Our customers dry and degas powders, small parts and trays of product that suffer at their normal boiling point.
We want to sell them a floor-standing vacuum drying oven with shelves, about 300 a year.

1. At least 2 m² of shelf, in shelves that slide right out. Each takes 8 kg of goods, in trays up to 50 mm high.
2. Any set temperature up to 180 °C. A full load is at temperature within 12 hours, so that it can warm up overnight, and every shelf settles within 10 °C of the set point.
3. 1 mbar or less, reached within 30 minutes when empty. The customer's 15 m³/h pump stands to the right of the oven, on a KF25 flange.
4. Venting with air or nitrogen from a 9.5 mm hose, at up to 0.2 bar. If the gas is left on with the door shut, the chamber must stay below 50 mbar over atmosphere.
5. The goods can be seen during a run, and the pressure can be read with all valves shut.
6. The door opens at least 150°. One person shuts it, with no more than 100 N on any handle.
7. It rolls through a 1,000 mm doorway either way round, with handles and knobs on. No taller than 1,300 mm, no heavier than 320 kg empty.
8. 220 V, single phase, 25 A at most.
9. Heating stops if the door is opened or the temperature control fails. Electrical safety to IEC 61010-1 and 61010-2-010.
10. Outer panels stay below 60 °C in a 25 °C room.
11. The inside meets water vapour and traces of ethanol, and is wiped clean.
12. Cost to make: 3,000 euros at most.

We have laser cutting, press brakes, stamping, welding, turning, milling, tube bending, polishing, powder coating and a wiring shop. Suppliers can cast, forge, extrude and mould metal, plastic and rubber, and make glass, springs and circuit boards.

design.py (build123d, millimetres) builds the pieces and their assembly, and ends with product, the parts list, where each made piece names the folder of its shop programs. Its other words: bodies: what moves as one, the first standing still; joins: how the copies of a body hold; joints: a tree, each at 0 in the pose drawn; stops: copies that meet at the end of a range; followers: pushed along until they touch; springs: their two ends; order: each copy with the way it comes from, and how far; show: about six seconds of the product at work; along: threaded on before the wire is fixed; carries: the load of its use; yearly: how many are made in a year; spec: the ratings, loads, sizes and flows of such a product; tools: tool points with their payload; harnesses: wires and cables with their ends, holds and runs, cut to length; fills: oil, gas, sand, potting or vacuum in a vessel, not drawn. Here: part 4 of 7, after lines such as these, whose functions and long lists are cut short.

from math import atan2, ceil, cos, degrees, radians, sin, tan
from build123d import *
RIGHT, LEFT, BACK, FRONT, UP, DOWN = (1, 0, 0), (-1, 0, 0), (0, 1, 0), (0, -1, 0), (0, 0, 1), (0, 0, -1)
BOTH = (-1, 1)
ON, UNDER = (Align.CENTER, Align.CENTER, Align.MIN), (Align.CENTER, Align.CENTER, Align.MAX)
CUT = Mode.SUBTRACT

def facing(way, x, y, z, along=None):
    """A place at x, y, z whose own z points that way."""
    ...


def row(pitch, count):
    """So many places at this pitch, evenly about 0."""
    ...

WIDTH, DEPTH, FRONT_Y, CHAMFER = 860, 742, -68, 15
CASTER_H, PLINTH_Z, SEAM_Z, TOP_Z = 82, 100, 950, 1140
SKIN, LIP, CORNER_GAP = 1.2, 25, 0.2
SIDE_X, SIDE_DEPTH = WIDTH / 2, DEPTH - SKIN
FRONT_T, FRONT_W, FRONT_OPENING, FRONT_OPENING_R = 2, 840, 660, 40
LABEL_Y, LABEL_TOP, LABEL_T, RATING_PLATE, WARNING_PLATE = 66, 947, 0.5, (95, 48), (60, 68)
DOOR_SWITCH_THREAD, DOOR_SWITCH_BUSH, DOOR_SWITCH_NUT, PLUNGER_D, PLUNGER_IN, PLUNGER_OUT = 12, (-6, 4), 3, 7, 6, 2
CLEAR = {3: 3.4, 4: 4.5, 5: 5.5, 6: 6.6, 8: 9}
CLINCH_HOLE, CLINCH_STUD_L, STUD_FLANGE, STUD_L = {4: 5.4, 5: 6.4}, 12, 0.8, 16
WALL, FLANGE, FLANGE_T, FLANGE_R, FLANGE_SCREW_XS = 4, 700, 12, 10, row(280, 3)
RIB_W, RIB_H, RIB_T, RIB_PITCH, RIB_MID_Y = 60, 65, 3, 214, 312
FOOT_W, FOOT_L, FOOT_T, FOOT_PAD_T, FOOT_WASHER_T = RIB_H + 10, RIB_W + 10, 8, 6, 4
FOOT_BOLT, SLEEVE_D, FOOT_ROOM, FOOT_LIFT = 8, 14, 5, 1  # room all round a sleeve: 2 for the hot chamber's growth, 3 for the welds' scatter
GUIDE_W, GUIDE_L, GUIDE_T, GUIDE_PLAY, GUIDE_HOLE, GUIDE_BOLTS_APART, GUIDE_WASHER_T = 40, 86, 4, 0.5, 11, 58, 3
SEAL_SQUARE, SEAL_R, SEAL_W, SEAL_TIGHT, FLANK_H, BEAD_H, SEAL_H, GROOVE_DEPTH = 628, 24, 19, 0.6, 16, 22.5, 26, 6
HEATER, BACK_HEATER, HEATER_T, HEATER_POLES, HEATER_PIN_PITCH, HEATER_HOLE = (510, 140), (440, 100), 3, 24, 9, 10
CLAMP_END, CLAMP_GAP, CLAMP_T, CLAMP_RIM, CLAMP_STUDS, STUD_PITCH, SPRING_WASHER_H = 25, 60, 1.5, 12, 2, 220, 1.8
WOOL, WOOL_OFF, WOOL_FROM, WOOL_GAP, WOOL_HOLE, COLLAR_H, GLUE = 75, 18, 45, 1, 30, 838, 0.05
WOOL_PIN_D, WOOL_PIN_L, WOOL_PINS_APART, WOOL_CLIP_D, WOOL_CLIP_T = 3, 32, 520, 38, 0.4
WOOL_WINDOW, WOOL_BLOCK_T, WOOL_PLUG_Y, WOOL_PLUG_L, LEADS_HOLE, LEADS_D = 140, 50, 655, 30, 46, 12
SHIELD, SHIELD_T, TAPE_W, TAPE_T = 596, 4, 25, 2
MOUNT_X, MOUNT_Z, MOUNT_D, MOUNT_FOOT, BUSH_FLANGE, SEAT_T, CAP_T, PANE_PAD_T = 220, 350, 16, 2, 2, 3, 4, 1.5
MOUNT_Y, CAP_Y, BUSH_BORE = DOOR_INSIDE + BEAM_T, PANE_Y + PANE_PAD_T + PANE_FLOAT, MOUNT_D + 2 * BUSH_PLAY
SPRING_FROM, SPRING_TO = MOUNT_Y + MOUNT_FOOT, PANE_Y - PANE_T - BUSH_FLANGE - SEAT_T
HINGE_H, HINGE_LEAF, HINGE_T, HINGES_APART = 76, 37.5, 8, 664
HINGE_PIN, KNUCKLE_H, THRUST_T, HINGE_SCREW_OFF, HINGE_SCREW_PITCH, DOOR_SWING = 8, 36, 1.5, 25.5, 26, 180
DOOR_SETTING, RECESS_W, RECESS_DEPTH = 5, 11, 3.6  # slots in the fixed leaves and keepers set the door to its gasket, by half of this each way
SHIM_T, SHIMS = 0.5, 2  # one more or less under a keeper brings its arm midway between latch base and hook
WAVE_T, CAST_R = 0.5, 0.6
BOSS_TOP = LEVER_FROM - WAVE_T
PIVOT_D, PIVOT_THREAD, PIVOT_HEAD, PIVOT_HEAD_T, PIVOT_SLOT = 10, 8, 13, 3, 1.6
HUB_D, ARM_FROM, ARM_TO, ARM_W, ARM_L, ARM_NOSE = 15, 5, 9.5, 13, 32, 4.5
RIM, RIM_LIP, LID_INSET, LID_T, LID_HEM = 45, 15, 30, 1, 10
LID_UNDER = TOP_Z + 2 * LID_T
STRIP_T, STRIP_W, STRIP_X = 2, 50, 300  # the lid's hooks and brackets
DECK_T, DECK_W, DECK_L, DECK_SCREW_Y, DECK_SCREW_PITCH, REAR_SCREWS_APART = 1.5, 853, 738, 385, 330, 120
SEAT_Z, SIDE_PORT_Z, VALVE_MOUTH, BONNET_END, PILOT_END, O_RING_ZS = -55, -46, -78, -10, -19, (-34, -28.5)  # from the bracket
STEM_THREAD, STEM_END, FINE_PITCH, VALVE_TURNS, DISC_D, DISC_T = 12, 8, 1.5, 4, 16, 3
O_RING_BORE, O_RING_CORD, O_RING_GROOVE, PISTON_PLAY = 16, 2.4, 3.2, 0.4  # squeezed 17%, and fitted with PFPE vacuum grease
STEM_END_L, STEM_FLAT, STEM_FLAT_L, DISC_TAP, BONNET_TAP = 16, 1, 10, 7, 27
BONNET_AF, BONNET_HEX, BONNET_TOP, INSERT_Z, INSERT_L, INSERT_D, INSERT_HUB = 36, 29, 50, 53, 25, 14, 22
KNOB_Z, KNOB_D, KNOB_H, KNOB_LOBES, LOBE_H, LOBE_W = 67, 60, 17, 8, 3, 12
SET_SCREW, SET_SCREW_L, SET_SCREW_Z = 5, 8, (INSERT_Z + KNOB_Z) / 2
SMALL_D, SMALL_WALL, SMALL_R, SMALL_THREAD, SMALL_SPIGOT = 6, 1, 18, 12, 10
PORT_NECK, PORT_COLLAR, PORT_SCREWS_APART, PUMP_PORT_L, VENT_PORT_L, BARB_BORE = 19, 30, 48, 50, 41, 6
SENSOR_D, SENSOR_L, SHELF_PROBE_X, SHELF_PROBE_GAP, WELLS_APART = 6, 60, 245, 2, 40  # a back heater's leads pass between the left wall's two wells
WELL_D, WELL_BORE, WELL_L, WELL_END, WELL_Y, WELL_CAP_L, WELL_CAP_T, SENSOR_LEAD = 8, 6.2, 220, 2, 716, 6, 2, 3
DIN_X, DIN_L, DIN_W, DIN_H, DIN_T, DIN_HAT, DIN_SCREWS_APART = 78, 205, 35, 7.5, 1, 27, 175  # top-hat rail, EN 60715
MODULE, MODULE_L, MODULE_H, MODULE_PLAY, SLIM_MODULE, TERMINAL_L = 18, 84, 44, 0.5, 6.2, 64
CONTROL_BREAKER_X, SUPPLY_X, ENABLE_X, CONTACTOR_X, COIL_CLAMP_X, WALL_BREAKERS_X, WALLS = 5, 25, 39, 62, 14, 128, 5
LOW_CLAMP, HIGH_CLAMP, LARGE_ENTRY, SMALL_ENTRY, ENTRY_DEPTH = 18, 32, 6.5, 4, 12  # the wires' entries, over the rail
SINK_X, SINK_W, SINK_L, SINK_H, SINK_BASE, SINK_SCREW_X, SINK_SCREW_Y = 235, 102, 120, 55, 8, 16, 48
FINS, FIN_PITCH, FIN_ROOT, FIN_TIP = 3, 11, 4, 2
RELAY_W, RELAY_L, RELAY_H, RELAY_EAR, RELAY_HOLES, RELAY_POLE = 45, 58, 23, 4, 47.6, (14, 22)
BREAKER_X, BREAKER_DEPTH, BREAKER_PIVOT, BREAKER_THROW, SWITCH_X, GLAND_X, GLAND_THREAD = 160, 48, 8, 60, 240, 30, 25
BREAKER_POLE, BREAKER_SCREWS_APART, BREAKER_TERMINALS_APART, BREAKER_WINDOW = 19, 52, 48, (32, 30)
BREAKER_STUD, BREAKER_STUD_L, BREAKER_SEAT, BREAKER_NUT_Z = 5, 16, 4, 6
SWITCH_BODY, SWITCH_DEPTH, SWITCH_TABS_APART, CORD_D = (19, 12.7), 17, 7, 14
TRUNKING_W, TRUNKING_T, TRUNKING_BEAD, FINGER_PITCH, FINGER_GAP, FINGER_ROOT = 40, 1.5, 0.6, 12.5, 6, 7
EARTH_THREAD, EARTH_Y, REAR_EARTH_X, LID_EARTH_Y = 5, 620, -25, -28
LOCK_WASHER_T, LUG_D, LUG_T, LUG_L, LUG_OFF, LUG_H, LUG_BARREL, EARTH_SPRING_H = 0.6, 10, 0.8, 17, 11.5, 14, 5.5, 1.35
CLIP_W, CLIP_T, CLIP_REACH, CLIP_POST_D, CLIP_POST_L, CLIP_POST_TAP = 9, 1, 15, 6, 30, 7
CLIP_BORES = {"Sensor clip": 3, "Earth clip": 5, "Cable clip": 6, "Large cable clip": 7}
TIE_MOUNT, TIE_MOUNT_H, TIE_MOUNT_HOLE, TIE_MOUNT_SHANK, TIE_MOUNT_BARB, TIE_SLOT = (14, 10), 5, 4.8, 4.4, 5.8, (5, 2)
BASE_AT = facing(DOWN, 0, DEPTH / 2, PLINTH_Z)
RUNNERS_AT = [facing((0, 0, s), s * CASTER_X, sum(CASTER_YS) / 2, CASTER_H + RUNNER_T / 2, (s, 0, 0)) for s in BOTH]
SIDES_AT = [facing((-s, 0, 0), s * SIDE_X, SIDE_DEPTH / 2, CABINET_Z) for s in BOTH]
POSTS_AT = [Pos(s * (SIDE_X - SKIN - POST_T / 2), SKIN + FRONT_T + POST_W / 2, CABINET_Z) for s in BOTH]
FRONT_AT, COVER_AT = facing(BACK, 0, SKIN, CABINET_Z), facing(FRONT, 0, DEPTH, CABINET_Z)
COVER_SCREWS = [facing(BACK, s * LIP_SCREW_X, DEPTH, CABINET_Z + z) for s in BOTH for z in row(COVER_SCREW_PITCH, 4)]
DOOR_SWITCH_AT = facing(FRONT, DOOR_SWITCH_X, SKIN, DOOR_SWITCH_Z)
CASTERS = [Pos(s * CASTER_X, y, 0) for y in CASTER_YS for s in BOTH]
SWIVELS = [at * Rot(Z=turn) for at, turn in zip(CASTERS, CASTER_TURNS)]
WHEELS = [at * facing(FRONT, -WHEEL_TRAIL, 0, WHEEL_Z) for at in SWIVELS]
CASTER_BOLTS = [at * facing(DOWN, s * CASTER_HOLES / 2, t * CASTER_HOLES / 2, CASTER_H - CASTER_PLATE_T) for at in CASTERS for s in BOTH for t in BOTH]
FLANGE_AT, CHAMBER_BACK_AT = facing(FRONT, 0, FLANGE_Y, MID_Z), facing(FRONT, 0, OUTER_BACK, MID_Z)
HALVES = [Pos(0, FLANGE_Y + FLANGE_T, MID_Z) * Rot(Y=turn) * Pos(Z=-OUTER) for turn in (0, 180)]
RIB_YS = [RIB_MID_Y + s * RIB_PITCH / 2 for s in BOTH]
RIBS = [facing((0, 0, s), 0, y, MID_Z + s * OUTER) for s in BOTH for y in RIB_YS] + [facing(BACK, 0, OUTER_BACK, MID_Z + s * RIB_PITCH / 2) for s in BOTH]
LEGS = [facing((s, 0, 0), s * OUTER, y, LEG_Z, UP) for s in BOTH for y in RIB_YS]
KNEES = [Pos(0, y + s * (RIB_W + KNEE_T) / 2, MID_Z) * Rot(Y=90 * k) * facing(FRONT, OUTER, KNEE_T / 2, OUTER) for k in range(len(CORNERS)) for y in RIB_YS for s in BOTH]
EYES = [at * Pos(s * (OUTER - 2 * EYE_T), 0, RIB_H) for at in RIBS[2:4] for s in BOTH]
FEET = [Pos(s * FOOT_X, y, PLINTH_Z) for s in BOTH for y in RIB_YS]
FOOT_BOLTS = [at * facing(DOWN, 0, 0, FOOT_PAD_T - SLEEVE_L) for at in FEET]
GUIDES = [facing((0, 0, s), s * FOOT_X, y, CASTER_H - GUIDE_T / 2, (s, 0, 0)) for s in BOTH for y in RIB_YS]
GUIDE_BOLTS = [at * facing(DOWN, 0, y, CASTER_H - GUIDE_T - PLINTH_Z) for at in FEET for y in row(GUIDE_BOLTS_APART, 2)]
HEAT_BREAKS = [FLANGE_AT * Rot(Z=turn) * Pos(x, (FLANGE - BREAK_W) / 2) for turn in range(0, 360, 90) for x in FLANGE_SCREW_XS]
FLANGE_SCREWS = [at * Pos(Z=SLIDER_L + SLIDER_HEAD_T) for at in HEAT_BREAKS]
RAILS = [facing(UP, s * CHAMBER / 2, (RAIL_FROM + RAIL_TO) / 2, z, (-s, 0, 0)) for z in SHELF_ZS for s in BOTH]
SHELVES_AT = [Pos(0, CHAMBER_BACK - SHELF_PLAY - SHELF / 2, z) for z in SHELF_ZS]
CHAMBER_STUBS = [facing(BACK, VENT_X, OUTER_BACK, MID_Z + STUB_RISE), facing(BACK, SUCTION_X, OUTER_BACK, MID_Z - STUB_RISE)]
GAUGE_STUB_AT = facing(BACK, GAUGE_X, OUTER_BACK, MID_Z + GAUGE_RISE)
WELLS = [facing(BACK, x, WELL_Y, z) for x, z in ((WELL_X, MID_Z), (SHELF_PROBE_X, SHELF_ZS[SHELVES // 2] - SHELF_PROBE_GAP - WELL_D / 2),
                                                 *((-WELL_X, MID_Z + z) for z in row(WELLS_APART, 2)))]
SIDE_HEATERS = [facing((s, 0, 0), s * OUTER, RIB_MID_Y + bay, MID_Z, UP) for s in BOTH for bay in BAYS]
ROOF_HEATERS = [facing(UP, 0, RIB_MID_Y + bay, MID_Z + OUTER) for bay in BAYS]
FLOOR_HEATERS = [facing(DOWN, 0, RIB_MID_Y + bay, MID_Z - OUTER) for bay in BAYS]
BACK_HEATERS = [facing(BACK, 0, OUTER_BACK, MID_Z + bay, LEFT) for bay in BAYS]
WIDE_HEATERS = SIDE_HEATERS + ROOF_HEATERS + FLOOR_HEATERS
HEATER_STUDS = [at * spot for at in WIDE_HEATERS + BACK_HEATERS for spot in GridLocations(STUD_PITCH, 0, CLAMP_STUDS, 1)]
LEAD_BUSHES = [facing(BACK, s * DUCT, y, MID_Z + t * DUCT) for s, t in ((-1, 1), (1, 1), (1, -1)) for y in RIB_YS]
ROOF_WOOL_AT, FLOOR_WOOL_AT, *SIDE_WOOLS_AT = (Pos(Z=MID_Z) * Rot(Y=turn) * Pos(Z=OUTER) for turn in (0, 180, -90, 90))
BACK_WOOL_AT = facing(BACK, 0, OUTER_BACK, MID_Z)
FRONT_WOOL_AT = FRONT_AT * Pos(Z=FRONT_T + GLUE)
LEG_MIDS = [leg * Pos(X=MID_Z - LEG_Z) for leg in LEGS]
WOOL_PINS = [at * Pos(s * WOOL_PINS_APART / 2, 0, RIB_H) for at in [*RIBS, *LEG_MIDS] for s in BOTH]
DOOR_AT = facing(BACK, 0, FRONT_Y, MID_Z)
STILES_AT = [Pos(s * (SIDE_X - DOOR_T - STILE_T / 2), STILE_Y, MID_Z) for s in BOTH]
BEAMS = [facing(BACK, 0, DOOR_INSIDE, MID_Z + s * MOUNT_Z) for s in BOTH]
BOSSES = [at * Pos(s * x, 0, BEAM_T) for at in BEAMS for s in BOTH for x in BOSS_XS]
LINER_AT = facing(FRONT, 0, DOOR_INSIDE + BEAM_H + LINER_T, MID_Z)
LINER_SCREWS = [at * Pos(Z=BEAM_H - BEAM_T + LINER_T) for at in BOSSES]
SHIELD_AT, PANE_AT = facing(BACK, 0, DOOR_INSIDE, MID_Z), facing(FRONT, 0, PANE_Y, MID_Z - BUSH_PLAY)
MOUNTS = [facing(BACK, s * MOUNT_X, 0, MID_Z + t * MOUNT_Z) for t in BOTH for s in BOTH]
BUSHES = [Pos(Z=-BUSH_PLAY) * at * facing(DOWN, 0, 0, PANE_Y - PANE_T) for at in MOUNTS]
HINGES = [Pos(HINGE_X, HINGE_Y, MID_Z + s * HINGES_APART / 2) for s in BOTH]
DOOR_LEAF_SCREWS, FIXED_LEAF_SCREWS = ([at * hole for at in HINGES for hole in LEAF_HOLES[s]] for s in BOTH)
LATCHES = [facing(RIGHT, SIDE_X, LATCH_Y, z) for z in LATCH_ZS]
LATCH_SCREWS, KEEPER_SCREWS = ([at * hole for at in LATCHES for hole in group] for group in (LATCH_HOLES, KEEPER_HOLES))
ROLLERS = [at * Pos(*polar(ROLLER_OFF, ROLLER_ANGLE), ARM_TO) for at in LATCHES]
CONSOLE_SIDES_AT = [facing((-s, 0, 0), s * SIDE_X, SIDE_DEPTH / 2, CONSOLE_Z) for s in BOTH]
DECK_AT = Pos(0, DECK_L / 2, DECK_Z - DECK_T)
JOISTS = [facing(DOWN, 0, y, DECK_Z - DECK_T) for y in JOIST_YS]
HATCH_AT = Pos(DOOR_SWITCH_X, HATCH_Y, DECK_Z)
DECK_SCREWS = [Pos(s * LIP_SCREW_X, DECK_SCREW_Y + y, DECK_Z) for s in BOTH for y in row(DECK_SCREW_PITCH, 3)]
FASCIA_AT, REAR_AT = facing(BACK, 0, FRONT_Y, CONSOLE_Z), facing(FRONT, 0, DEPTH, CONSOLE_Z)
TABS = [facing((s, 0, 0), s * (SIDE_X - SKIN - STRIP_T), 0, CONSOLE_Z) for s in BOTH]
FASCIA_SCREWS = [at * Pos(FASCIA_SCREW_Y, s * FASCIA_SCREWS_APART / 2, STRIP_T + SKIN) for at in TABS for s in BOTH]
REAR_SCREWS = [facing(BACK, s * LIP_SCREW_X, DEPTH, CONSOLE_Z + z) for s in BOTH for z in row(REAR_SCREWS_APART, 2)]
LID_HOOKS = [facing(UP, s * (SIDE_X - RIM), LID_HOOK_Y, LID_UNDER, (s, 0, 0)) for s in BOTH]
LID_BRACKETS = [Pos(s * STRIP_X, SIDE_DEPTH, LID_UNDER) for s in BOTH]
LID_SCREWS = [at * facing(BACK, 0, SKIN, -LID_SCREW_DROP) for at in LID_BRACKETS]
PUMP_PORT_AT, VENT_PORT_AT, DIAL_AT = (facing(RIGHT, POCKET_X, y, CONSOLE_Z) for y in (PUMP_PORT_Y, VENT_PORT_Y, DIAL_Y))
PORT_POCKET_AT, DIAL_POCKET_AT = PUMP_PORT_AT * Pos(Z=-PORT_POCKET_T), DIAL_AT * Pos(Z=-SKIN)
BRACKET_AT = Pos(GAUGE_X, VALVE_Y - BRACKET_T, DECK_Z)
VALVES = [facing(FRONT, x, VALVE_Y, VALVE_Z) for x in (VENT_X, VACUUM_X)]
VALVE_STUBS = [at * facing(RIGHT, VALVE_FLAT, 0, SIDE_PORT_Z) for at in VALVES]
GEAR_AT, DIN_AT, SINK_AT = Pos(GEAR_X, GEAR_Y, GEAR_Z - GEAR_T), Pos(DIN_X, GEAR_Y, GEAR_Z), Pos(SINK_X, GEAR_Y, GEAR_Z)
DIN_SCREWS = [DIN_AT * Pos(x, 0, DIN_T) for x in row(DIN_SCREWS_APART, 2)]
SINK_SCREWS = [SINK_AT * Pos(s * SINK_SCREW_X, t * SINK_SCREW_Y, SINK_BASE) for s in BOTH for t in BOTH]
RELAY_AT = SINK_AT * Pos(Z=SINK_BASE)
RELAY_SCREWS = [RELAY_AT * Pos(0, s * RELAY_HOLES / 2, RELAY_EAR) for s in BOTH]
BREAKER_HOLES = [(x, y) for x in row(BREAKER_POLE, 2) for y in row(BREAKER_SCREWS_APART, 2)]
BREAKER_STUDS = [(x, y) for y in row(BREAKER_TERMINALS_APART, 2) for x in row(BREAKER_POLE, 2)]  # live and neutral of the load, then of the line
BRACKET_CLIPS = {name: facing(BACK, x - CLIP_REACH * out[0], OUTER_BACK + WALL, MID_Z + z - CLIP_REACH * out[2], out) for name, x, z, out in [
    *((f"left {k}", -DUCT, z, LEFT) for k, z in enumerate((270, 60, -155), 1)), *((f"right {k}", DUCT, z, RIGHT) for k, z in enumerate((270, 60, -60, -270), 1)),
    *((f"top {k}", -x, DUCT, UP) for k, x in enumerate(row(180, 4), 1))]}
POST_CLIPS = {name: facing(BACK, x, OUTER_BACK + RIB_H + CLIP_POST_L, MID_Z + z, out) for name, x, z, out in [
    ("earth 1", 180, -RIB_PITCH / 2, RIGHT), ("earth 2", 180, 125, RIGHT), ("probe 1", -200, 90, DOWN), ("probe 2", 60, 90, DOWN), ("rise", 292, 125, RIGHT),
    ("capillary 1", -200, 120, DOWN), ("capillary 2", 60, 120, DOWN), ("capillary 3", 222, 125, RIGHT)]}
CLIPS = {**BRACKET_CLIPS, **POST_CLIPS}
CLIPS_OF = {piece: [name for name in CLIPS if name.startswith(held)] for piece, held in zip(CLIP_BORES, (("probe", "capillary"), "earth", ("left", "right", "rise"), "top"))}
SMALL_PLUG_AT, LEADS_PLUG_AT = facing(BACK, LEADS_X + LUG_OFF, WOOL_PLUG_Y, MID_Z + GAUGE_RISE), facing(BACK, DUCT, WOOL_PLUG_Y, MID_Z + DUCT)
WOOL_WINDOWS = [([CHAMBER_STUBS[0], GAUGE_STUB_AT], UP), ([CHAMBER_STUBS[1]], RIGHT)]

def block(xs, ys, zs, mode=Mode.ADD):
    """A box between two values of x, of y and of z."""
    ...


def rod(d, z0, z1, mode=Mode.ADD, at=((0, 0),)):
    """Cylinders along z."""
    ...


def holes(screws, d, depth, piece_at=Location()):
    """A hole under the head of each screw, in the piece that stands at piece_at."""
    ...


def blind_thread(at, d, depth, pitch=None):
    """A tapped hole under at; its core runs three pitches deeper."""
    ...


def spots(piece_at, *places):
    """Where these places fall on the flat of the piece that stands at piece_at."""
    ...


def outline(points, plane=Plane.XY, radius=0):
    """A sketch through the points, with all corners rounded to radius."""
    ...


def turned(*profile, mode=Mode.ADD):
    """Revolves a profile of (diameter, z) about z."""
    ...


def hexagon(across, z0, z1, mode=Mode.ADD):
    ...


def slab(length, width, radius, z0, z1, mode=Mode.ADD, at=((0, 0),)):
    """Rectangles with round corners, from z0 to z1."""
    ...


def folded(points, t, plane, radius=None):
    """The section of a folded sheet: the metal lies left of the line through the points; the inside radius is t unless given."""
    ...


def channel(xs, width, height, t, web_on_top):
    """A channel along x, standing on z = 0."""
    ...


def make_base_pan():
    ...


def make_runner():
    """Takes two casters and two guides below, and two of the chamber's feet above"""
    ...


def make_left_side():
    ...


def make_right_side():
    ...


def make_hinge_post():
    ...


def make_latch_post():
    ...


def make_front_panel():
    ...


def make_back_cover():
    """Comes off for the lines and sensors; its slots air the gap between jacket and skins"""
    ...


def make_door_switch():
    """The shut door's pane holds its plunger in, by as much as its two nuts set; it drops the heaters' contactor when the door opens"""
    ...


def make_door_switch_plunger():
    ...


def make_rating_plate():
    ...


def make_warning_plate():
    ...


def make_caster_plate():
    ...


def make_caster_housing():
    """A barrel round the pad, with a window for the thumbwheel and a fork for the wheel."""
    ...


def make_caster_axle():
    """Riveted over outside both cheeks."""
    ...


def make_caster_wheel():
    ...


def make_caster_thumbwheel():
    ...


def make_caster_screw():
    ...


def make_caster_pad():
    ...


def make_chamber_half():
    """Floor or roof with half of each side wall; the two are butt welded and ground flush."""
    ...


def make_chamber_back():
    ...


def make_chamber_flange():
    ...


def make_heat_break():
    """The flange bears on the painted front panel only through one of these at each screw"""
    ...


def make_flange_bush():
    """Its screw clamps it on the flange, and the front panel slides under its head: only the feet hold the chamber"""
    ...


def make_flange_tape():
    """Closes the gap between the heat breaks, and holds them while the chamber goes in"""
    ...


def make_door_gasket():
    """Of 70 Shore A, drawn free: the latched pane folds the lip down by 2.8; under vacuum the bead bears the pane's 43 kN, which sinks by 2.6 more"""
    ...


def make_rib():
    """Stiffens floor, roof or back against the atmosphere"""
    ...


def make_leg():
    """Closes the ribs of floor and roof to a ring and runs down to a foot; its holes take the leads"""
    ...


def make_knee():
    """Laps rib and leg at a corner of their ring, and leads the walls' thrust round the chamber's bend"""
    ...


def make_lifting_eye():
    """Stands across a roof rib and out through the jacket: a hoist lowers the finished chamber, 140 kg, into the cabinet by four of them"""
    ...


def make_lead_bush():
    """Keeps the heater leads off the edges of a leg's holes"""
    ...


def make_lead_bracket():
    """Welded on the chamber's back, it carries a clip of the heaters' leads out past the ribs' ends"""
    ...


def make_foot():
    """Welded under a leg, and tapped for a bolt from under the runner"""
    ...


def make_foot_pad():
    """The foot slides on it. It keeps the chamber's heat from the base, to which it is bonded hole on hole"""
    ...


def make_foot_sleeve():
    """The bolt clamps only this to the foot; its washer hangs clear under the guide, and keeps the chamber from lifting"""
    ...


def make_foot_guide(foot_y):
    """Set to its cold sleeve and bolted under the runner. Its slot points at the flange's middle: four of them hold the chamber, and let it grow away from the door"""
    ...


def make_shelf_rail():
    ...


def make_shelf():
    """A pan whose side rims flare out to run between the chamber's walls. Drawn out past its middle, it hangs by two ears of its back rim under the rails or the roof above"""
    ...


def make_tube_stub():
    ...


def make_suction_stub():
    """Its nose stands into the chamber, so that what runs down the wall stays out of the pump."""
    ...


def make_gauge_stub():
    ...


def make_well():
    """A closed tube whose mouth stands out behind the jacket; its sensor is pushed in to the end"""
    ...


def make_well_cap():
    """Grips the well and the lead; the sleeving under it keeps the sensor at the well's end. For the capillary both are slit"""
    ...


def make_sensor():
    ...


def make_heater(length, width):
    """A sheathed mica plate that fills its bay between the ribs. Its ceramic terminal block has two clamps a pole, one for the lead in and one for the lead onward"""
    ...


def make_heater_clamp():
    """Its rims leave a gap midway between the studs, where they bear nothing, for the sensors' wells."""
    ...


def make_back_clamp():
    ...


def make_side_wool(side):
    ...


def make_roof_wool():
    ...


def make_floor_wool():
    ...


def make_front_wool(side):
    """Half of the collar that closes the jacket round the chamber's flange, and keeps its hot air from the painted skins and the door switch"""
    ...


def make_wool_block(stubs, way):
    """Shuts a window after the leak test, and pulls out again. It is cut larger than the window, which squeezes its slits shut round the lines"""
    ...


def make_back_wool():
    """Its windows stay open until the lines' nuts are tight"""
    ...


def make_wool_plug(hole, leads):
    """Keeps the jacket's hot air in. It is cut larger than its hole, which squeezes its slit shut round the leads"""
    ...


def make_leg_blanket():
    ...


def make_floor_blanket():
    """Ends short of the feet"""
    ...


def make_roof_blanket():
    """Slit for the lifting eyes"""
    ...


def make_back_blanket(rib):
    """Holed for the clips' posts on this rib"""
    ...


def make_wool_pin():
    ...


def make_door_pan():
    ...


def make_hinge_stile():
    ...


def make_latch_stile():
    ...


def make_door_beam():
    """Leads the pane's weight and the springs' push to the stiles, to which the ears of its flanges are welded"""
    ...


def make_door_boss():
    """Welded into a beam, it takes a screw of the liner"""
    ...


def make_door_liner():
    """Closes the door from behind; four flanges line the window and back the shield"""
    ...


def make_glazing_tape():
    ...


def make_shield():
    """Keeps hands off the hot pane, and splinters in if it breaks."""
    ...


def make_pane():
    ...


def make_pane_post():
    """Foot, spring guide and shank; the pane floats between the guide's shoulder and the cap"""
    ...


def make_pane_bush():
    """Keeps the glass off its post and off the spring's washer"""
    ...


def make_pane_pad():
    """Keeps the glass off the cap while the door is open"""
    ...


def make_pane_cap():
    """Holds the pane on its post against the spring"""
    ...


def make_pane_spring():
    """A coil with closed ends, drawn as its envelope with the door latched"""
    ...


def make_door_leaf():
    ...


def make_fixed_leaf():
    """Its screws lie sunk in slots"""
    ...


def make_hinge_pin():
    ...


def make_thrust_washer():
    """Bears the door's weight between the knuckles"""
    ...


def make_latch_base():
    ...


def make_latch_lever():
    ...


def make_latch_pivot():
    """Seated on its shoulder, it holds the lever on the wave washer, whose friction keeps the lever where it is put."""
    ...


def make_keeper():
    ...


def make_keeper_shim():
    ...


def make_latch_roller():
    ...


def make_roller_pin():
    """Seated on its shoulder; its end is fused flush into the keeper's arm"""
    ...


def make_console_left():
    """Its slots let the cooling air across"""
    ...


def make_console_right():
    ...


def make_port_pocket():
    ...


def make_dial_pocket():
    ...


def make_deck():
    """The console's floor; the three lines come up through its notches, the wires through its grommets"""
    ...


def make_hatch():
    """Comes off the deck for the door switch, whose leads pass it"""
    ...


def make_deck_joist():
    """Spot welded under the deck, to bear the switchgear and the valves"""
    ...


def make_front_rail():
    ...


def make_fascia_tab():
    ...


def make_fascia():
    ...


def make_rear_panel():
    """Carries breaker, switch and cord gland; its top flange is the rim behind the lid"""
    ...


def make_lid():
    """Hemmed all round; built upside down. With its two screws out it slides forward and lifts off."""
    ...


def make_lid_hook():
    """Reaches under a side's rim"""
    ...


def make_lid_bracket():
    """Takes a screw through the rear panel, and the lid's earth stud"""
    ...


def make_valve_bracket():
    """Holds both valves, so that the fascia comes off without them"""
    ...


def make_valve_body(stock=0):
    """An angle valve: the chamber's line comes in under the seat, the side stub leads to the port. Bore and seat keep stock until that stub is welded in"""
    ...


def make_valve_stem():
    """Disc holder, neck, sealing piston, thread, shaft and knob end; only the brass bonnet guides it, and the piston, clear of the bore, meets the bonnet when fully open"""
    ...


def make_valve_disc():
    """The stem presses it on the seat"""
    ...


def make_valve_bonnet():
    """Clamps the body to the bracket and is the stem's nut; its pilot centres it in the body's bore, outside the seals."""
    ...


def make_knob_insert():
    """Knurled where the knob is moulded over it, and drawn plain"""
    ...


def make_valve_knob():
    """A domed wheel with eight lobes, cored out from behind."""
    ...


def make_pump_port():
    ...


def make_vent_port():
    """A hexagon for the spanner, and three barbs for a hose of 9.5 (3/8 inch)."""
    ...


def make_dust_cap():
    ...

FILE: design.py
def make_trunking(length, height, screws, mouths=()):
    """A slotted wiring duct along x; the beads on its fingers hold the lid. Two fingers are broken out at each mouth, where a branch joins."""
    half, xs = TRUNKING_W / 2, (-length / 2, length / 2)
    with BuildPart() as part:
        channel(xs, TRUNKING_W, height, TRUNKING_T, False)
        for s in BOTH:
            block(xs, (s * half, s * (half + TRUNKING_BEAD)), (height - 2, height))
        with Locations((0, 0, FINGER_ROOT)), GridLocations(FINGER_PITCH, 0, round(length / FINGER_PITCH) - 1, 1):
            Box(FINGER_GAP, 2 * TRUNKING_W, height, align=ON, mode=CUT)
        for x, _ in mouths:
            block((x - FINGER_PITCH, x + FINGER_PITCH), (0, TRUNKING_W), (FINGER_ROOT, height), CUT)
        rod(CLEAR[4], 0, TRUNKING_T, CUT, screws)
    return part.part


def make_trunking_lid(length):
    inner = TRUNKING_W / 2 + TRUNKING_BEAD
    half = [(inner, 0), (inner, -2), (TRUNKING_W / 2, -2), (inner, -4), (inner + 1.2, -4), (inner + 1.2, TRUNKING_T)]
    with BuildPart() as part:
        extrude(outline([(s * y, z) for s in BOTH for y, z in half[::s]], Plane.YZ), length / 2, both=True)
    return part.part


def make_din_rail():
    half = [(DIN_HAT / 2, 0), (DIN_HAT / 2, DIN_H - DIN_T), (DIN_W / 2, DIN_H - DIN_T)]
    with BuildPart() as part:
        extrude(folded([(s * y, z) for s in BOTH for y, z in half[::s]], DIN_T, Plane.YZ, 0.8), DIN_L / 2, both=True)
        holes(DIN_SCREWS, CLEAR[4], DIN_T, DIN_AT)
    return part.part


def rail_housing(width, length, height, entries=()):
    """A housing that clips on the rail. Each entry (x, z, diameter) opens in both ends, under its terminal's screw."""
    xs = (-width / 2, width / 2)
    with BuildPart() as part:
        block(xs, (-length / 2, length / 2), (-3, height))
        block(xs, (-DIN_W / 2, DIN_W / 2), (-1, 0), CUT)
        block(xs, (0.6 - DIN_W / 2, DIN_W / 2 - 0.6), (-3, 0), CUT)
        for x, z, d in entries:
            holes([facing((0, s, 0), x, s * length / 2, z) for s in BOTH], d, ENTRY_DEPTH)
            rod(SMALL_ENTRY, height - 6, height, CUT, [(x, s * (length / 2 - (5 if z == LOW_CLAMP else 11))) for s in BOTH])
    return part.part


def make_module(width, entries):
    """A housing to DIN 43880."""
    with BuildPart() as part:
        add(rail_housing(width, MODULE_L, MODULE_H, entries))
        block((-width / 2, width / 2), (-22.5, 22.5), (MODULE_H, 60))
    return part.part


def make_rail_breaker():
    """Two poles in one module, with a toggle; over each wire's clamp lies a spring socket for a comb bar's pin."""
    with BuildPart() as part:
        add(make_module(MODULE - MODULE_PLAY, [(x, z, d) for x in row(MODULE / 2, 2) for z, d in ((LOW_CLAMP, LARGE_ENTRY), (HIGH_CLAMP, SMALL_ENTRY))]))
        block((-7, 7), (3, 9), (60, 68))
    return part.part


def make_power_supply():
    return make_module(MODULE, [(x, LOW_CLAMP, SMALL_ENTRY) for x in row(MODULE / 2, 2)])


def make_contactor():
    return make_module(2 * MODULE, [*((x, LOW_CLAMP, LARGE_ENTRY) for x in row(MODULE, 2)), (COIL_CLAMP_X, HIGH_CLAMP, SMALL_ENTRY)])


def make_coil_relay():
    return make_module(SLIM_MODULE, [(0, z, SMALL_ENTRY) for z in (LOW_CLAMP, HIGH_CLAMP)])


def make_rail_terminal():
    """Four clamps on one bar, so that each wire has its own."""
    return rail_housing(SLIM_MODULE, TERMINAL_L, MODULE_H, [(0, z, SMALL_ENTRY) for z in (LOW_CLAMP, HIGH_CLAMP)])


def make_earth_terminal():
    """Its foot is screwed tight on the rail: it earths rail and gear plate, and ends the row."""
    return rail_housing(SLIM_MODULE, TERMINAL_L, MODULE_H, [(0, LOW_CLAMP, 5)])


def make_end_stop():
    return rail_housing(SLIM_MODULE, 48, 28)


def make_comb_bar():
    """Two bars in one insulating sheath, whose pins feed live and neutral to the five walls' breakers in turn."""
    with BuildPart() as part:
        Box(WALLS * MODULE, 12, 10, align=ON)
        rod(SMALL_ENTRY, -ENTRY_DEPTH, 0, at=[(x, 0) for x in row(MODULE / 2, 2 * WALLS)])
    return part.part


def make_heat_sink():
    """The relay lies between upright fins; they and the gear plate shed its 25 W at about 1.5 K a watt."""
    with BuildPart() as part:
        with BuildSketch(Plane.XZ):
            Rectangle(SINK_W, SINK_BASE, align=(Align.CENTER, Align.MIN))
            with Locations(*((s * ((SINK_W - FIN_ROOT) / 2 - k * FIN_PITCH), 0) for s in BOTH for k in range(FINS))):
                Polygon((-FIN_ROOT / 2, SINK_BASE), (FIN_ROOT / 2, SINK_BASE), (FIN_TIP / 2, SINK_H), (-FIN_TIP / 2, SINK_H), align=None)
        extrude(amount=SINK_L / 2, both=True)
        holes(SINK_SCREWS, CLEAR[4], SINK_BASE, SINK_AT)
        rod(4, 0, SINK_BASE, CUT, spots(SINK_AT, *RELAY_SCREWS))
    return part.part


def make_relay():
    with BuildPart() as part:
        slab(RELAY_W, RELAY_L, 2, 0, RELAY_H)
        slab(10, 22, 4.5, RELAY_EAR, RELAY_H, CUT, [(0, s * RELAY_L / 2) for s in BOTH])
        with Locations(*((s * RELAY_POLE[0], t * RELAY_POLE[1], RELAY_H + LUG_T) for s in BOTH for t in BOTH)):
            add(make_pan_screw(4, 5))
        holes(RELAY_SCREWS, CLEAR[4], RELAY_EAR, RELAY_AT)
    return part.part


def breaker_stud():
    """A terminal with its seat and nut, which take one ring lug, or two back to back."""
    with BuildPart() as part:
        rod(BREAKER_STUD, 0, BREAKER_STUD_L)
        rod(LUG_D, 0, BREAKER_SEAT)
        hexagon(HEXAGONS[BREAKER_STUD][0], BREAKER_NUT_Z, BREAKER_NUT_Z + HEXAGONS[BREAKER_STUD][2])
    return part.part


def make_breaker():
    with BuildPart() as part:
        slab(2 * BREAKER_POLE, 64, 2, -SKIN - BREAKER_DEPTH, -SKIN)
        block((-14.1, 14.1), (-11, 11), (-SKIN - BREAKER_PIVOT - 7, 0), CUT)
        with Locations(facing(RIGHT, 0, 0, -SKIN - BREAKER_PIVOT)):
            Cylinder(1.5, 30)
        rod(3, -SKIN - 7, -SKIN, CUT, BREAKER_HOLES)
        with Locations(*(facing(DOWN, x, y, -SKIN - BREAKER_DEPTH) for x, y in BREAKER_STUDS)):
            add(breaker_stud())
    return part.part


def make_breaker_lever():
    with BuildPart() as part:
        with BuildSketch(Plane.YZ):
            Circle(6)
            RectangleRounded(5, 24, 2, align=(Align.CENTER, Align.MIN))
            Circle(1.55, mode=CUT)
        extrude(amount=14, both=True)
    return part.part


def make_switch():
    with BuildPart() as part:
        Box(*SWITCH_BODY, 11, align=UNDER)
        Box(7.8, 4.8, SWITCH_DEPTH, align=UNDER)
        Box(21, 15, 2, align=ON)
        extrude(outline([(-8.3, 2), (8.3, 2), (8.3, 5), (-8.3, 3)], Plane.XZ), 5, both=True)
        block((-10, 10), (-3, 3), (-SKIN - 1.5, -SKIN))  # barbs
    return part.part


def make_gland():
    with BuildPart() as part:
        rod(GLAND_THREAD, -9, 12)
        hexagon(30, 0, 5)
        hexagon(29, 10, 22)
        turned((0, 22), (28, 22), (20, 28), (0, 28))
        Hole(CORD_D / 2)
    return part.part


def make_grommet(hole, bore):
    """Its lower lip is a cone, to push through from above."""
    with BuildPart() as part:
        turned((bore, 2), (hole + 6, 2), (hole + 6, 0), (hole, 0), (hole, -DECK_T), (hole + 3, -DECK_T), (hole - 1, -DECK_T - 2), (bore, -DECK_T - 2))
    return part.part


def make_tie_mount():
    """A bridge for a cable tie, on a barbed foot that is pushed through the deck."""
    with BuildPart() as part:
        slab(*TIE_MOUNT[::-1], 2, 0, TIE_MOUNT_H)
        block((-TIE_MOUNT[0], TIE_MOUNT[0]), (-TIE_SLOT[0] / 2, TIE_SLOT[0] / 2), (1.5, 1.5 + TIE_SLOT[1]), CUT)
        turned((0, 0), (TIE_MOUNT_SHANK, 0), (TIE_MOUNT_SHANK, -DECK_T), (TIE_MOUNT_BARB, -DECK_T), (TIE_MOUNT_BARB / 2, -DECK_T - 4), (0, -DECK_T - 4))
        block((-0.8, 0.8), (-TIE_MOUNT_HOLE, TIE_MOUNT_HOLE), (-DECK_T - 4, 0), CUT)
    return part.part


def make_p_clip(bundle):
    """About its screw: a lined band round the bundle, whose two ends lie on each other."""
    eye = facing(BACK, CLIP_REACH, 0, bundle / 2 + CLIP_T)
    with BuildPart() as part:
        rod(CLIP_W, 0, CLIP_T)
        block((0, CLIP_REACH), (-CLIP_W / 2, CLIP_W / 2), (0, CLIP_T))
        with Locations(eye):
            Cylinder(bundle / 2 + CLIP_T, CLIP_W)
            Cylinder(bundle / 2, CLIP_W, mode=CUT)
        Hole(CLEAR[4] / 2)
    return part.part


def make_clip_post():
    """Shot onto a back rib, it stands out of the jacket and takes a clip's screw."""
    with BuildPart() as part:
        add(make_weld_stud(CLIP_POST_D, CLIP_POST_L))
        blind_thread(Pos(Z=CLIP_POST_L), 4, CLIP_POST_TAP)
    return part.part


def lug_palm(length):
    with BuildPart() as part:
        rod(LUG_D, 0, LUG_T)
        block((0, length), (-LUG_BARREL / 2 + 0.5, LUG_BARREL / 2 - 0.5), (0, LUG_T))
        Hole(CLEAR[EARTH_THREAD] / 2)
    return part.part


def make_earth_lug():
    """A crimped ring lug."""
    with BuildPart() as part:
        add(lug_palm(LUG_L))
        with Locations(facing(RIGHT, LUG_L, 0, LUG_BARREL / 2 + LUG_T / 2)):
            Cylinder(LUG_BARREL / 2, LUG_L / 2, align=UNDER)
    return part.part


def make_chamber_earth_lug():
    """Its barrel is turned up, so that the wire goes straight out through the jacket."""
    with BuildPart() as part:
        add(lug_palm(LUG_OFF))
        rod(LUG_BARREL, 0, LUG_H, at=[(LUG_OFF, 0)])
    return part.part


# ---- Standard parts

BUTTON_HEADS = {4: (7.6, 2.2, 2.5), 5: (9.5, 2.75, 3), 6: (10.5, 3.3, 4)}  # ISO 7380: across, high, key
PAN_HEADS = {3: (5.6, 2.4), 3.5: (6.6, 2.9), 4: (8, 3.1)}  # ISO 7045, and the tapping screw
HEXAGONS = {4: (7, 2.8, 3.2), 5: (8, 3.5, 4.7), 6: (10, 4, 5.2), 8: (13, 5.3, 6.8)}  # ISO 4017 and 4032: across flats, head, nut


def make_button_screw(d, length):
    across, high, key = BUTTON_HEADS[d]
    with BuildPart() as part:
        turned((0, -length), (d, -length), (d, 0), (across, 0), (across, 0.2 * high), (0.8 * across, 0.65 * high), (0.45 * across, high), (0, high))
        hexagon(key, 0.4 * high, high, CUT)
    return part.part


def make_pan_screw(d, length):
    across, high = PAN_HEADS[d]
    with BuildPart() as part:
        rod(across, 0, high)
        fillet(part.edges().sort_by(Axis.Z)[-1], 0.55 * high)
        rod(d, -length, 0)
        with Locations(Pos(Z=high), Pos(Z=high) * Rot(Z=90)):
            Box(d, d / 5, high / 2, align=UNDER, mode=CUT)
    return part.part


def make_countersunk_screw(d, length):
    with BuildPart() as part:
        turned((0, -length), (d, -length), (d, -0.62 * d), (2.24 * d, 0), (0, 0))
        hexagon(d - 2, -0.4 * d, 0, CUT)
    return part.part


def make_bolt(d, length):
    across, high, _ = HEXAGONS[d]
    with BuildPart() as part:
        hexagon(across, 0, high)
        rod(d, -length, 0)
    return part.part


def make_set_screw(d, length):
    with BuildPart() as part:
        rod(d, -length, 0)
        hexagon(d / 2, -2.5, 0, CUT)
    return part.part


def make_nut(d, across=None, high=None):
    with BuildPart() as part:
        hexagon(across or HEXAGONS[d][0], 0, high or HEXAGONS[d][2])
        Hole(d / 2)
    return part.part

def make_washer(bore, outside, thick):
    with BuildPart() as part:
        rod(outside, 0, thick)
        Hole(bore / 2)
    return part.part


def make_spring_washer(inside, outside, thick, high):
    """DIN 6796, as fitted: it keeps a heater, or the chamber's earth lug, pressed while the hot joint settles."""
    with BuildPart() as part:
        turned((inside, high - thick), (outside - 1, 0), (outside, 0), (outside, thick), (inside + 1, high), (inside, high))
    return part.part


def make_clinch_nut(d, outside):
    with BuildPart() as part:
        turned((d, -0.9), (CLINCH_HOLE[d], -0.9), (CLINCH_HOLE[d], 0), (outside, 0), (outside, 2), (d, 2))
    return part.part


def make_clinch_stud(d, length):
    """Its head, pressed flush into the sheet, is left off"""
    with BuildPart() as part:
        rod(d, 0, length)
        chamfer(part.edges().sort_by(Axis.Z)[-1], d / 10)
    return part.part


def make_weld_stud(d, length):
    with BuildPart() as part:
        rod(d, 0, length)
        rod(d + 1.5, 0, STUD_FLANGE)
    return part.part


def make_e_clip():
    with BuildPart() as part:
        rod(12, 0, 0.7)
        Hole(3)
        block((0, 6), (-2.6, 2.6), (0, 0.7), CUT)
    return part.part


def make_o_ring():
    with BuildPart() as part:
        Torus((O_RING_BORE + O_RING_CORD) / 2, O_RING_CORD / 2)
    return part.part


def copies(piece, places, lift=0):
    """The piece at each place, lifted along the place's z."""
    return [at * Pos(Z=lift) * piece for at in places]


def behind(screws, depth):
    """The places of nuts on the far side of what these screws pass through."""
    return [at * facing(DOWN, 0, 0, -depth) for at in screws]


if __name__ == "__main__":
    heater, sensor = make_heater(*HEATER), make_sensor()
    assembly = Compound(children=[
        BASE_AT * make_base_pan(),  # Base pan-1
        *copies(make_runner(), RUNNERS_AT),  # Runner
        SIDES_AT[0] * make_left_side(),  # Left side-1
        SIDES_AT[1] * make_right_side(),  # Right side-1
        POSTS_AT[0] * make_hinge_post(),  # Hinge post-1
        POSTS_AT[1] * make_latch_post(),  # Latch post-1
        FRONT_AT * make_front_panel(),  # Front panel-1
        COVER_AT * make_back_cover(),  # Back cover-1
        *copies(make_button_screw(4, 8), COVER_SCREWS + REAR_SCREWS + LID_SCREWS),  # Cover screw
        *copies(make_clinch_nut(4, 7.9), behind(COVER_SCREWS + REAR_SCREWS, 2 * SKIN) + behind(LID_SCREWS + FASCIA_SCREWS, SKIN + STRIP_T)),  # Cover nut
        facing(RIGHT, SIDE_X, LABEL_Y, LABEL_TOP) * make_rating_plate(),  # Rating plate-1
        facing(RIGHT, SIDE_X, LABEL_Y + RATING_PLATE[0], LABEL_TOP) * make_warning_plate(),  # Warning plate-1
        DOOR_SWITCH_AT * make_door_switch(),  # Door switch-1
        DOOR_SWITCH_AT * make_door_switch_plunger(),  # Door switch plunger-1
        *copies(make_nut(DOOR_SWITCH_THREAD, 17, DOOR_SWITCH_NUT), [DOOR_SWITCH_AT, *behind([DOOR_SWITCH_AT], FRONT_T)]),  # Door switch nut
        *copies(make_caster_plate(), CASTERS),  # Caster plate
        *copies(make_caster_housing(), SWIVELS),  # Caster housing
        *copies(make_caster_wheel(), WHEELS),  # Caster wheel
        *copies(make_caster_axle(), WHEELS),  # Caster axle
        *copies(make_caster_thumbwheel(), SWIVELS),  # Caster thumbwheel
        *copies(make_caster_screw(), SWIVELS),  # Caster screw
        *copies(make_caster_pad(), SWIVELS),  # Caster pad
        *copies(make_bolt(6, 12), CASTER_BOLTS),  # Caster bolt

        *copies(make_chamber_half(), HALVES),  # Chamber half
        CHAMBER_BACK_AT * make_chamber_back(),  # Chamber back-1
        FLANGE_AT * make_chamber_flange(),  # Chamber flange-1
        FLANGE_AT * Pos(Z=-GROOVE_DEPTH) * make_door_gasket(),  # Door gasket-1
        *copies(make_heat_break(), HEAT_BREAKS),  # Heat break
        FLANGE_AT * make_flange_tape(),  # Flange tape-1
        *copies(make_flange_bush(), HEAT_BREAKS),  # Flange bush
        *copies(make_button_screw(5, 16), FLANGE_SCREWS),  # Flange screw
        *copies(make_rib(), RIBS),  # Rib
        *copies(make_leg(), LEGS),  # Leg
        *copies(make_knee(), KNEES),  # Knee
        *copies(make_lifting_eye(), EYES),  # Lifting eye
        *copies(make_lead_bush(), LEAD_BUSHES),  # Lead bush
        *copies(make_lead_bracket(), BRACKET_CLIPS.values(), -WALL),  # Lead bracket
        *copies(make_clip_post(), POST_CLIPS.values(), -CLIP_POST_L),  # Clip post
        *copies(make_p_clip(CLIP_BORES["Sensor clip"]), [CLIPS[name] for name in CLIPS_OF["Sensor clip"]]),  # Sensor clip
        *copies(make_p_clip(CLIP_BORES["Earth clip"]), [CLIPS[name] for name in CLIPS_OF["Earth clip"]]),  # Earth clip
        *copies(make_p_clip(CLIP_BORES["Cable clip"]), [CLIPS[name] for name in CLIPS_OF["Cable clip"]]),  # Cable clip
        *copies(make_p_clip(CLIP_BORES["Large cable clip"]), [CLIPS[name] for name in CLIPS_OF["Large cable clip"]]),  # Large cable clip
        *copies(make_button_screw(4, 6), CLIPS.values(), CLIP_T),  # Clip screw
        *copies(make_foot(), FEET, FOOT_PAD_T),  # Foot
        *copies(make_foot_pad(), FEET),  # Foot pad
        *copies(make_foot_sleeve(), FOOT_BOLTS),  # Foot sleeve
        *copies(make_washer(8.4, 21, FOOT_WASHER_T), FOOT_BOLTS),  # Foot washer
        *copies(make_bolt(FOOT_BOLT, 45), FOOT_BOLTS, FOOT_WASHER_T),  # Foot bolt
        *copies(make_foot_guide(RIB_YS[0]), GUIDES[::2]),  # Front foot guide
        *copies(make_foot_guide(RIB_YS[1]), GUIDES[1::2]),  # Rear foot guide
        *copies(make_washer(6.4, 17, GUIDE_WASHER_T), GUIDE_BOLTS),  # Guide washer
        *copies(make_bolt(6, 20), GUIDE_BOLTS, GUIDE_WASHER_T),  # Guide bolt
        *copies(make_shelf_rail(), RAILS),  # Shelf rail
        *copies(make_shelf(), SHELVES_AT),  # Shelf
        *copies(make_tube_stub(), CHAMBER_STUBS[:1] + VALVE_STUBS),  # Tube stub
        CHAMBER_STUBS[1] * make_suction_stub(),  # Suction stub-1
        GAUGE_STUB_AT * make_gauge_stub(),  # Gauge stub-1
        *copies(make_well(), WELLS),  # Well
        *copies(sensor, WELLS[:3]),  # Probe
        WELLS[3] * sensor,  # Cut-out sensor-1
        *copies(make_washer(SENSOR_LEAD + 0.5, SENSOR_D, WELL_L - WELL_END - SENSOR_L), behind(WELLS, 0)),  # Well sleeving
        *copies(make_well_cap(), WELLS),  # Well cap
        *copies(heater, SIDE_HEATERS[:2] + SIDE_HEATERS[3:5]),  # Side heater
        *copies(heater, SIDE_HEATERS[2::3]),  # Front side heater
        *copies(heater, ROOF_HEATERS[:2]),  # Roof heater
        ROOF_HEATERS[2] * heater,  # Front roof heater-1
        *copies(heater, FLOOR_HEATERS[:2]),  # Floor heater
        FLOOR_HEATERS[2] * heater,  # Front floor heater-1
        *copies(make_heater(*BACK_HEATER), BACK_HEATERS),  # Back heater
        *copies(make_heater_clamp(), WIDE_HEATERS, HEATER_T),  # Heater clamp
        *copies(make_back_clamp(), BACK_HEATERS, HEATER_T),  # Back clamp
        *copies(make_weld_stud(6, STUD_L), HEATER_STUDS),  # Heater stud
        *copies(make_spring_washer(6.4, 14, 1.5, SPRING_WASHER_H), HEATER_STUDS, HEATER_T + CLAMP_T),  # Heater washer
        *copies(make_nut(6), HEATER_STUDS, HEATER_T + CLAMP_T + SPRING_WASHER_H),  # Heater nut
        *copies(make_leg_blanket(), LEG_MIDS),  # Leg blanket
        *copies(make_floor_blanket(), RIBS[:2]),  # Floor blanket
        *copies(make_roof_blanket(), RIBS[2:4]),  # Roof blanket
        RIBS[4] * make_back_blanket(RIBS[4]),  # Lower back blanket-1
        RIBS[5] * make_back_blanket(RIBS[5]),  # Upper back blanket-1
        SIDE_WOOLS_AT[0] * make_side_wool(LEFT),  # Left wool-1
        SIDE_WOOLS_AT[1] * make_side_wool(RIGHT),  # Right wool-1
        FLOOR_WOOL_AT * make_floor_wool(),  # Floor wool-1
        ROOF_WOOL_AT * make_roof_wool(),  # Roof wool-1
        FRONT_WOOL_AT * make_front_wool(LEFT),  # Left front wool-1
        FRONT_WOOL_AT * make_front_wool(RIGHT),  # Right front wool-1
        BACK_WOOL_AT * make_back_wool(),  # Back wool-1
        BACK_WOOL_AT * make_wool_block(*WOOL_WINDOWS[0]),  # Upper wool block-1
        BACK_WOOL_AT * make_wool_block(*WOOL_WINDOWS[1]),  # Lower wool block-1
        SMALL_PLUG_AT * make_wool_plug(WOOL_HOLE, SMALL_D),  # Small wool plug-1
        LEADS_PLUG_AT * make_wool_plug(LEADS_HOLE, LEADS_D),  # Large wool plug-1
        *copies(make_wool_pin(), WOOL_PINS),  # Wool pin
        *copies(make_washer(WOOL_PIN_D, WOOL_CLIP_D, WOOL_CLIP_T), WOOL_PINS, WOOL_OFF + WOOL - RIB_H),  # Wool clip

        DOOR_AT * make_door_pan(),  # Door pan-1
        STILES_AT[0] * make_hinge_stile(),  # Hinge stile-1
        STILES_AT[1] * make_latch_stile(),  # Latch stile-1
        *copies(make_door_beam(), BEAMS),  # Door beam
        *copies(make_door_boss(), BOSSES),  # Door boss
        LINER_AT * make_door_liner(),  # Door liner-1
        *copies(make_button_screw(4, 8), LINER_SCREWS),  # Liner screw
        SHIELD_AT * make_glazing_tape(),  # Glazing tape-1
        SHIELD_AT * Pos(Z=TAPE_T) * make_shield(),  # Shield-1
        PANE_AT * make_pane(),  # Pane-1
        *copies(make_pane_bush(), BUSHES),  # Pane bush
        *copies(make_pane_post(), MOUNTS, MOUNT_Y),  # Pane post
        *copies(make_pane_spring(), MOUNTS, SPRING_FROM),  # Pane spring
        *copies(make_washer(17, 30, SEAT_T), MOUNTS, SPRING_TO),  # Seat washer
        *copies(make_pane_pad(), MOUNTS, CAP_Y - PANE_PAD_T),  # Pane pad
        *copies(make_pane_cap(), MOUNTS, CAP_Y),  # Pane cap
        *copies(make_countersunk_screw(5, 16), MOUNTS, CAP_Y + CAP_T),  # Cap screw
        *copies(make_door_leaf(), HINGES),  # Door leaf
        *copies(make_fixed_leaf(), HINGES),  # Fixed leaf
        *copies(make_hinge_pin(), HINGES),  # Hinge pin
        *copies(make_thrust_washer(), [at * Pos(Z=z) for at in HINGES for z in (-KNUCKLE_H / 2 - THRUST_T, KNUCKLE_H / 2)]),  # Thrust washer
        *copies(make_e_clip(), HINGES, -HINGE_H / 2 - 0.9),  # Hinge clip
        *copies(make_countersunk_screw(6, 16), DOOR_LEAF_SCREWS),  # Hinge screw
        *copies(make_button_screw(6, 12), FIXED_LEAF_SCREWS, -RECESS_DEPTH),  # Fixed leaf screw
        *copies(make_latch_base(), LATCHES),  # Latch base
        *copies(make_washer(PIVOT_D + 0.2, HUB_D, WAVE_T), LATCHES, BOSS_TOP),  # Latch washer
        *copies(make_latch_lever(), LATCHES),  # Latch lever
        *copies(make_latch_pivot(), LATCHES),  # Latch pivot
        *copies(make_keeper_shim(), [at * Pos(Z=k * SHIM_T) for k in range(SHIMS) for at in LATCHES]),  # Keeper shim
        *copies(make_keeper(), LATCHES),  # Keeper
        *copies(make_latch_roller(), ROLLERS),  # Latch roller
        *copies(make_roller_pin(), ROLLERS),  # Roller pin
        *copies(make_countersunk_screw(5, 12), LATCH_SCREWS + KEEPER_SCREWS),  # Latch screw

        CONSOLE_SIDES_AT[0] * make_console_left(),  # Console left-1
        CONSOLE_SIDES_AT[1] * make_console_right(),  # Console right-1
        PORT_POCKET_AT * make_port_pocket(),  # Port pocket-1
        DIAL_POCKET_AT * make_dial_pocket(),  # Dial pocket-1
        DECK_AT * make_deck(),  # Deck-1
        *copies(make_deck_joist(), JOISTS),  # Deck joist
        HATCH_AT * make_hatch(),  # Hatch-1
        *copies(make_button_screw(5, 10), DECK_SCREWS),  # Deck screw
        *copies(make_clinch_nut(5, 8.7), behind(DECK_SCREWS, DECK_T + 2 * SKIN)),  # Deck nut
        facing(DOWN, 0, RIM / 2, TOP_Z) * make_front_rail(),  # Front rail-1
        *copies(make_fascia_tab(), TABS),  # Fascia tab
        FASCIA_AT * make_fascia(),  # Fascia-1
        *copies(make_pan_screw(4, 8), FASCIA_SCREWS),  # Fascia screw
        REAR_AT * make_rear_panel(),  # Rear panel-1
        facing(DOWN, 0, DEPTH / 2, LID_UNDER + LID_T) * make_lid(),  # Lid-1
        *copies(make_lid_hook(), LID_HOOKS),  # Lid hook
        *copies(make_lid_bracket(), LID_BRACKETS),  # Lid bracket

        BRACKET_AT * make_valve_bracket(),  # Valve bracket-1
        *copies(make_valve_body(), VALVES),  # Valve body
        *copies(make_valve_bonnet(), VALVES),  # Valve bonnet
        *copies(make_valve_stem(), VALVES),  # Valve stem
        *copies(make_valve_disc(), VALVES, SEAT_Z),  # Valve disc
        *copies(make_pan_screw(3, 8), behind(VALVES, -SEAT_Z)),  # Disc screw
        *copies(make_o_ring(), [at * Pos(Z=z) for at in VALVES for z in O_RING_ZS]),  # Stem O-ring

        *copies(make_knob_insert(), VALVES, INSERT_Z),  # Knob insert
        *copies(make_valve_knob(), VALVES, KNOB_Z),  # Valve knob
        *copies(make_set_screw(SET_SCREW, SET_SCREW_L), [at * facing(FRONT, 0, STEM_FLAT - STEM_END / 2, SET_SCREW_Z) for at in VALVES], SET_SCREW_L),  # Knob screw
        PUMP_PORT_AT * make_pump_port(),  # Pump port-1
        PUMP_PORT_AT * Pos(Z=PUMP_PORT_L) * make_dust_cap(),  # Dust cap-1
        VENT_PORT_AT * make_vent_port(),  # Vent port-1
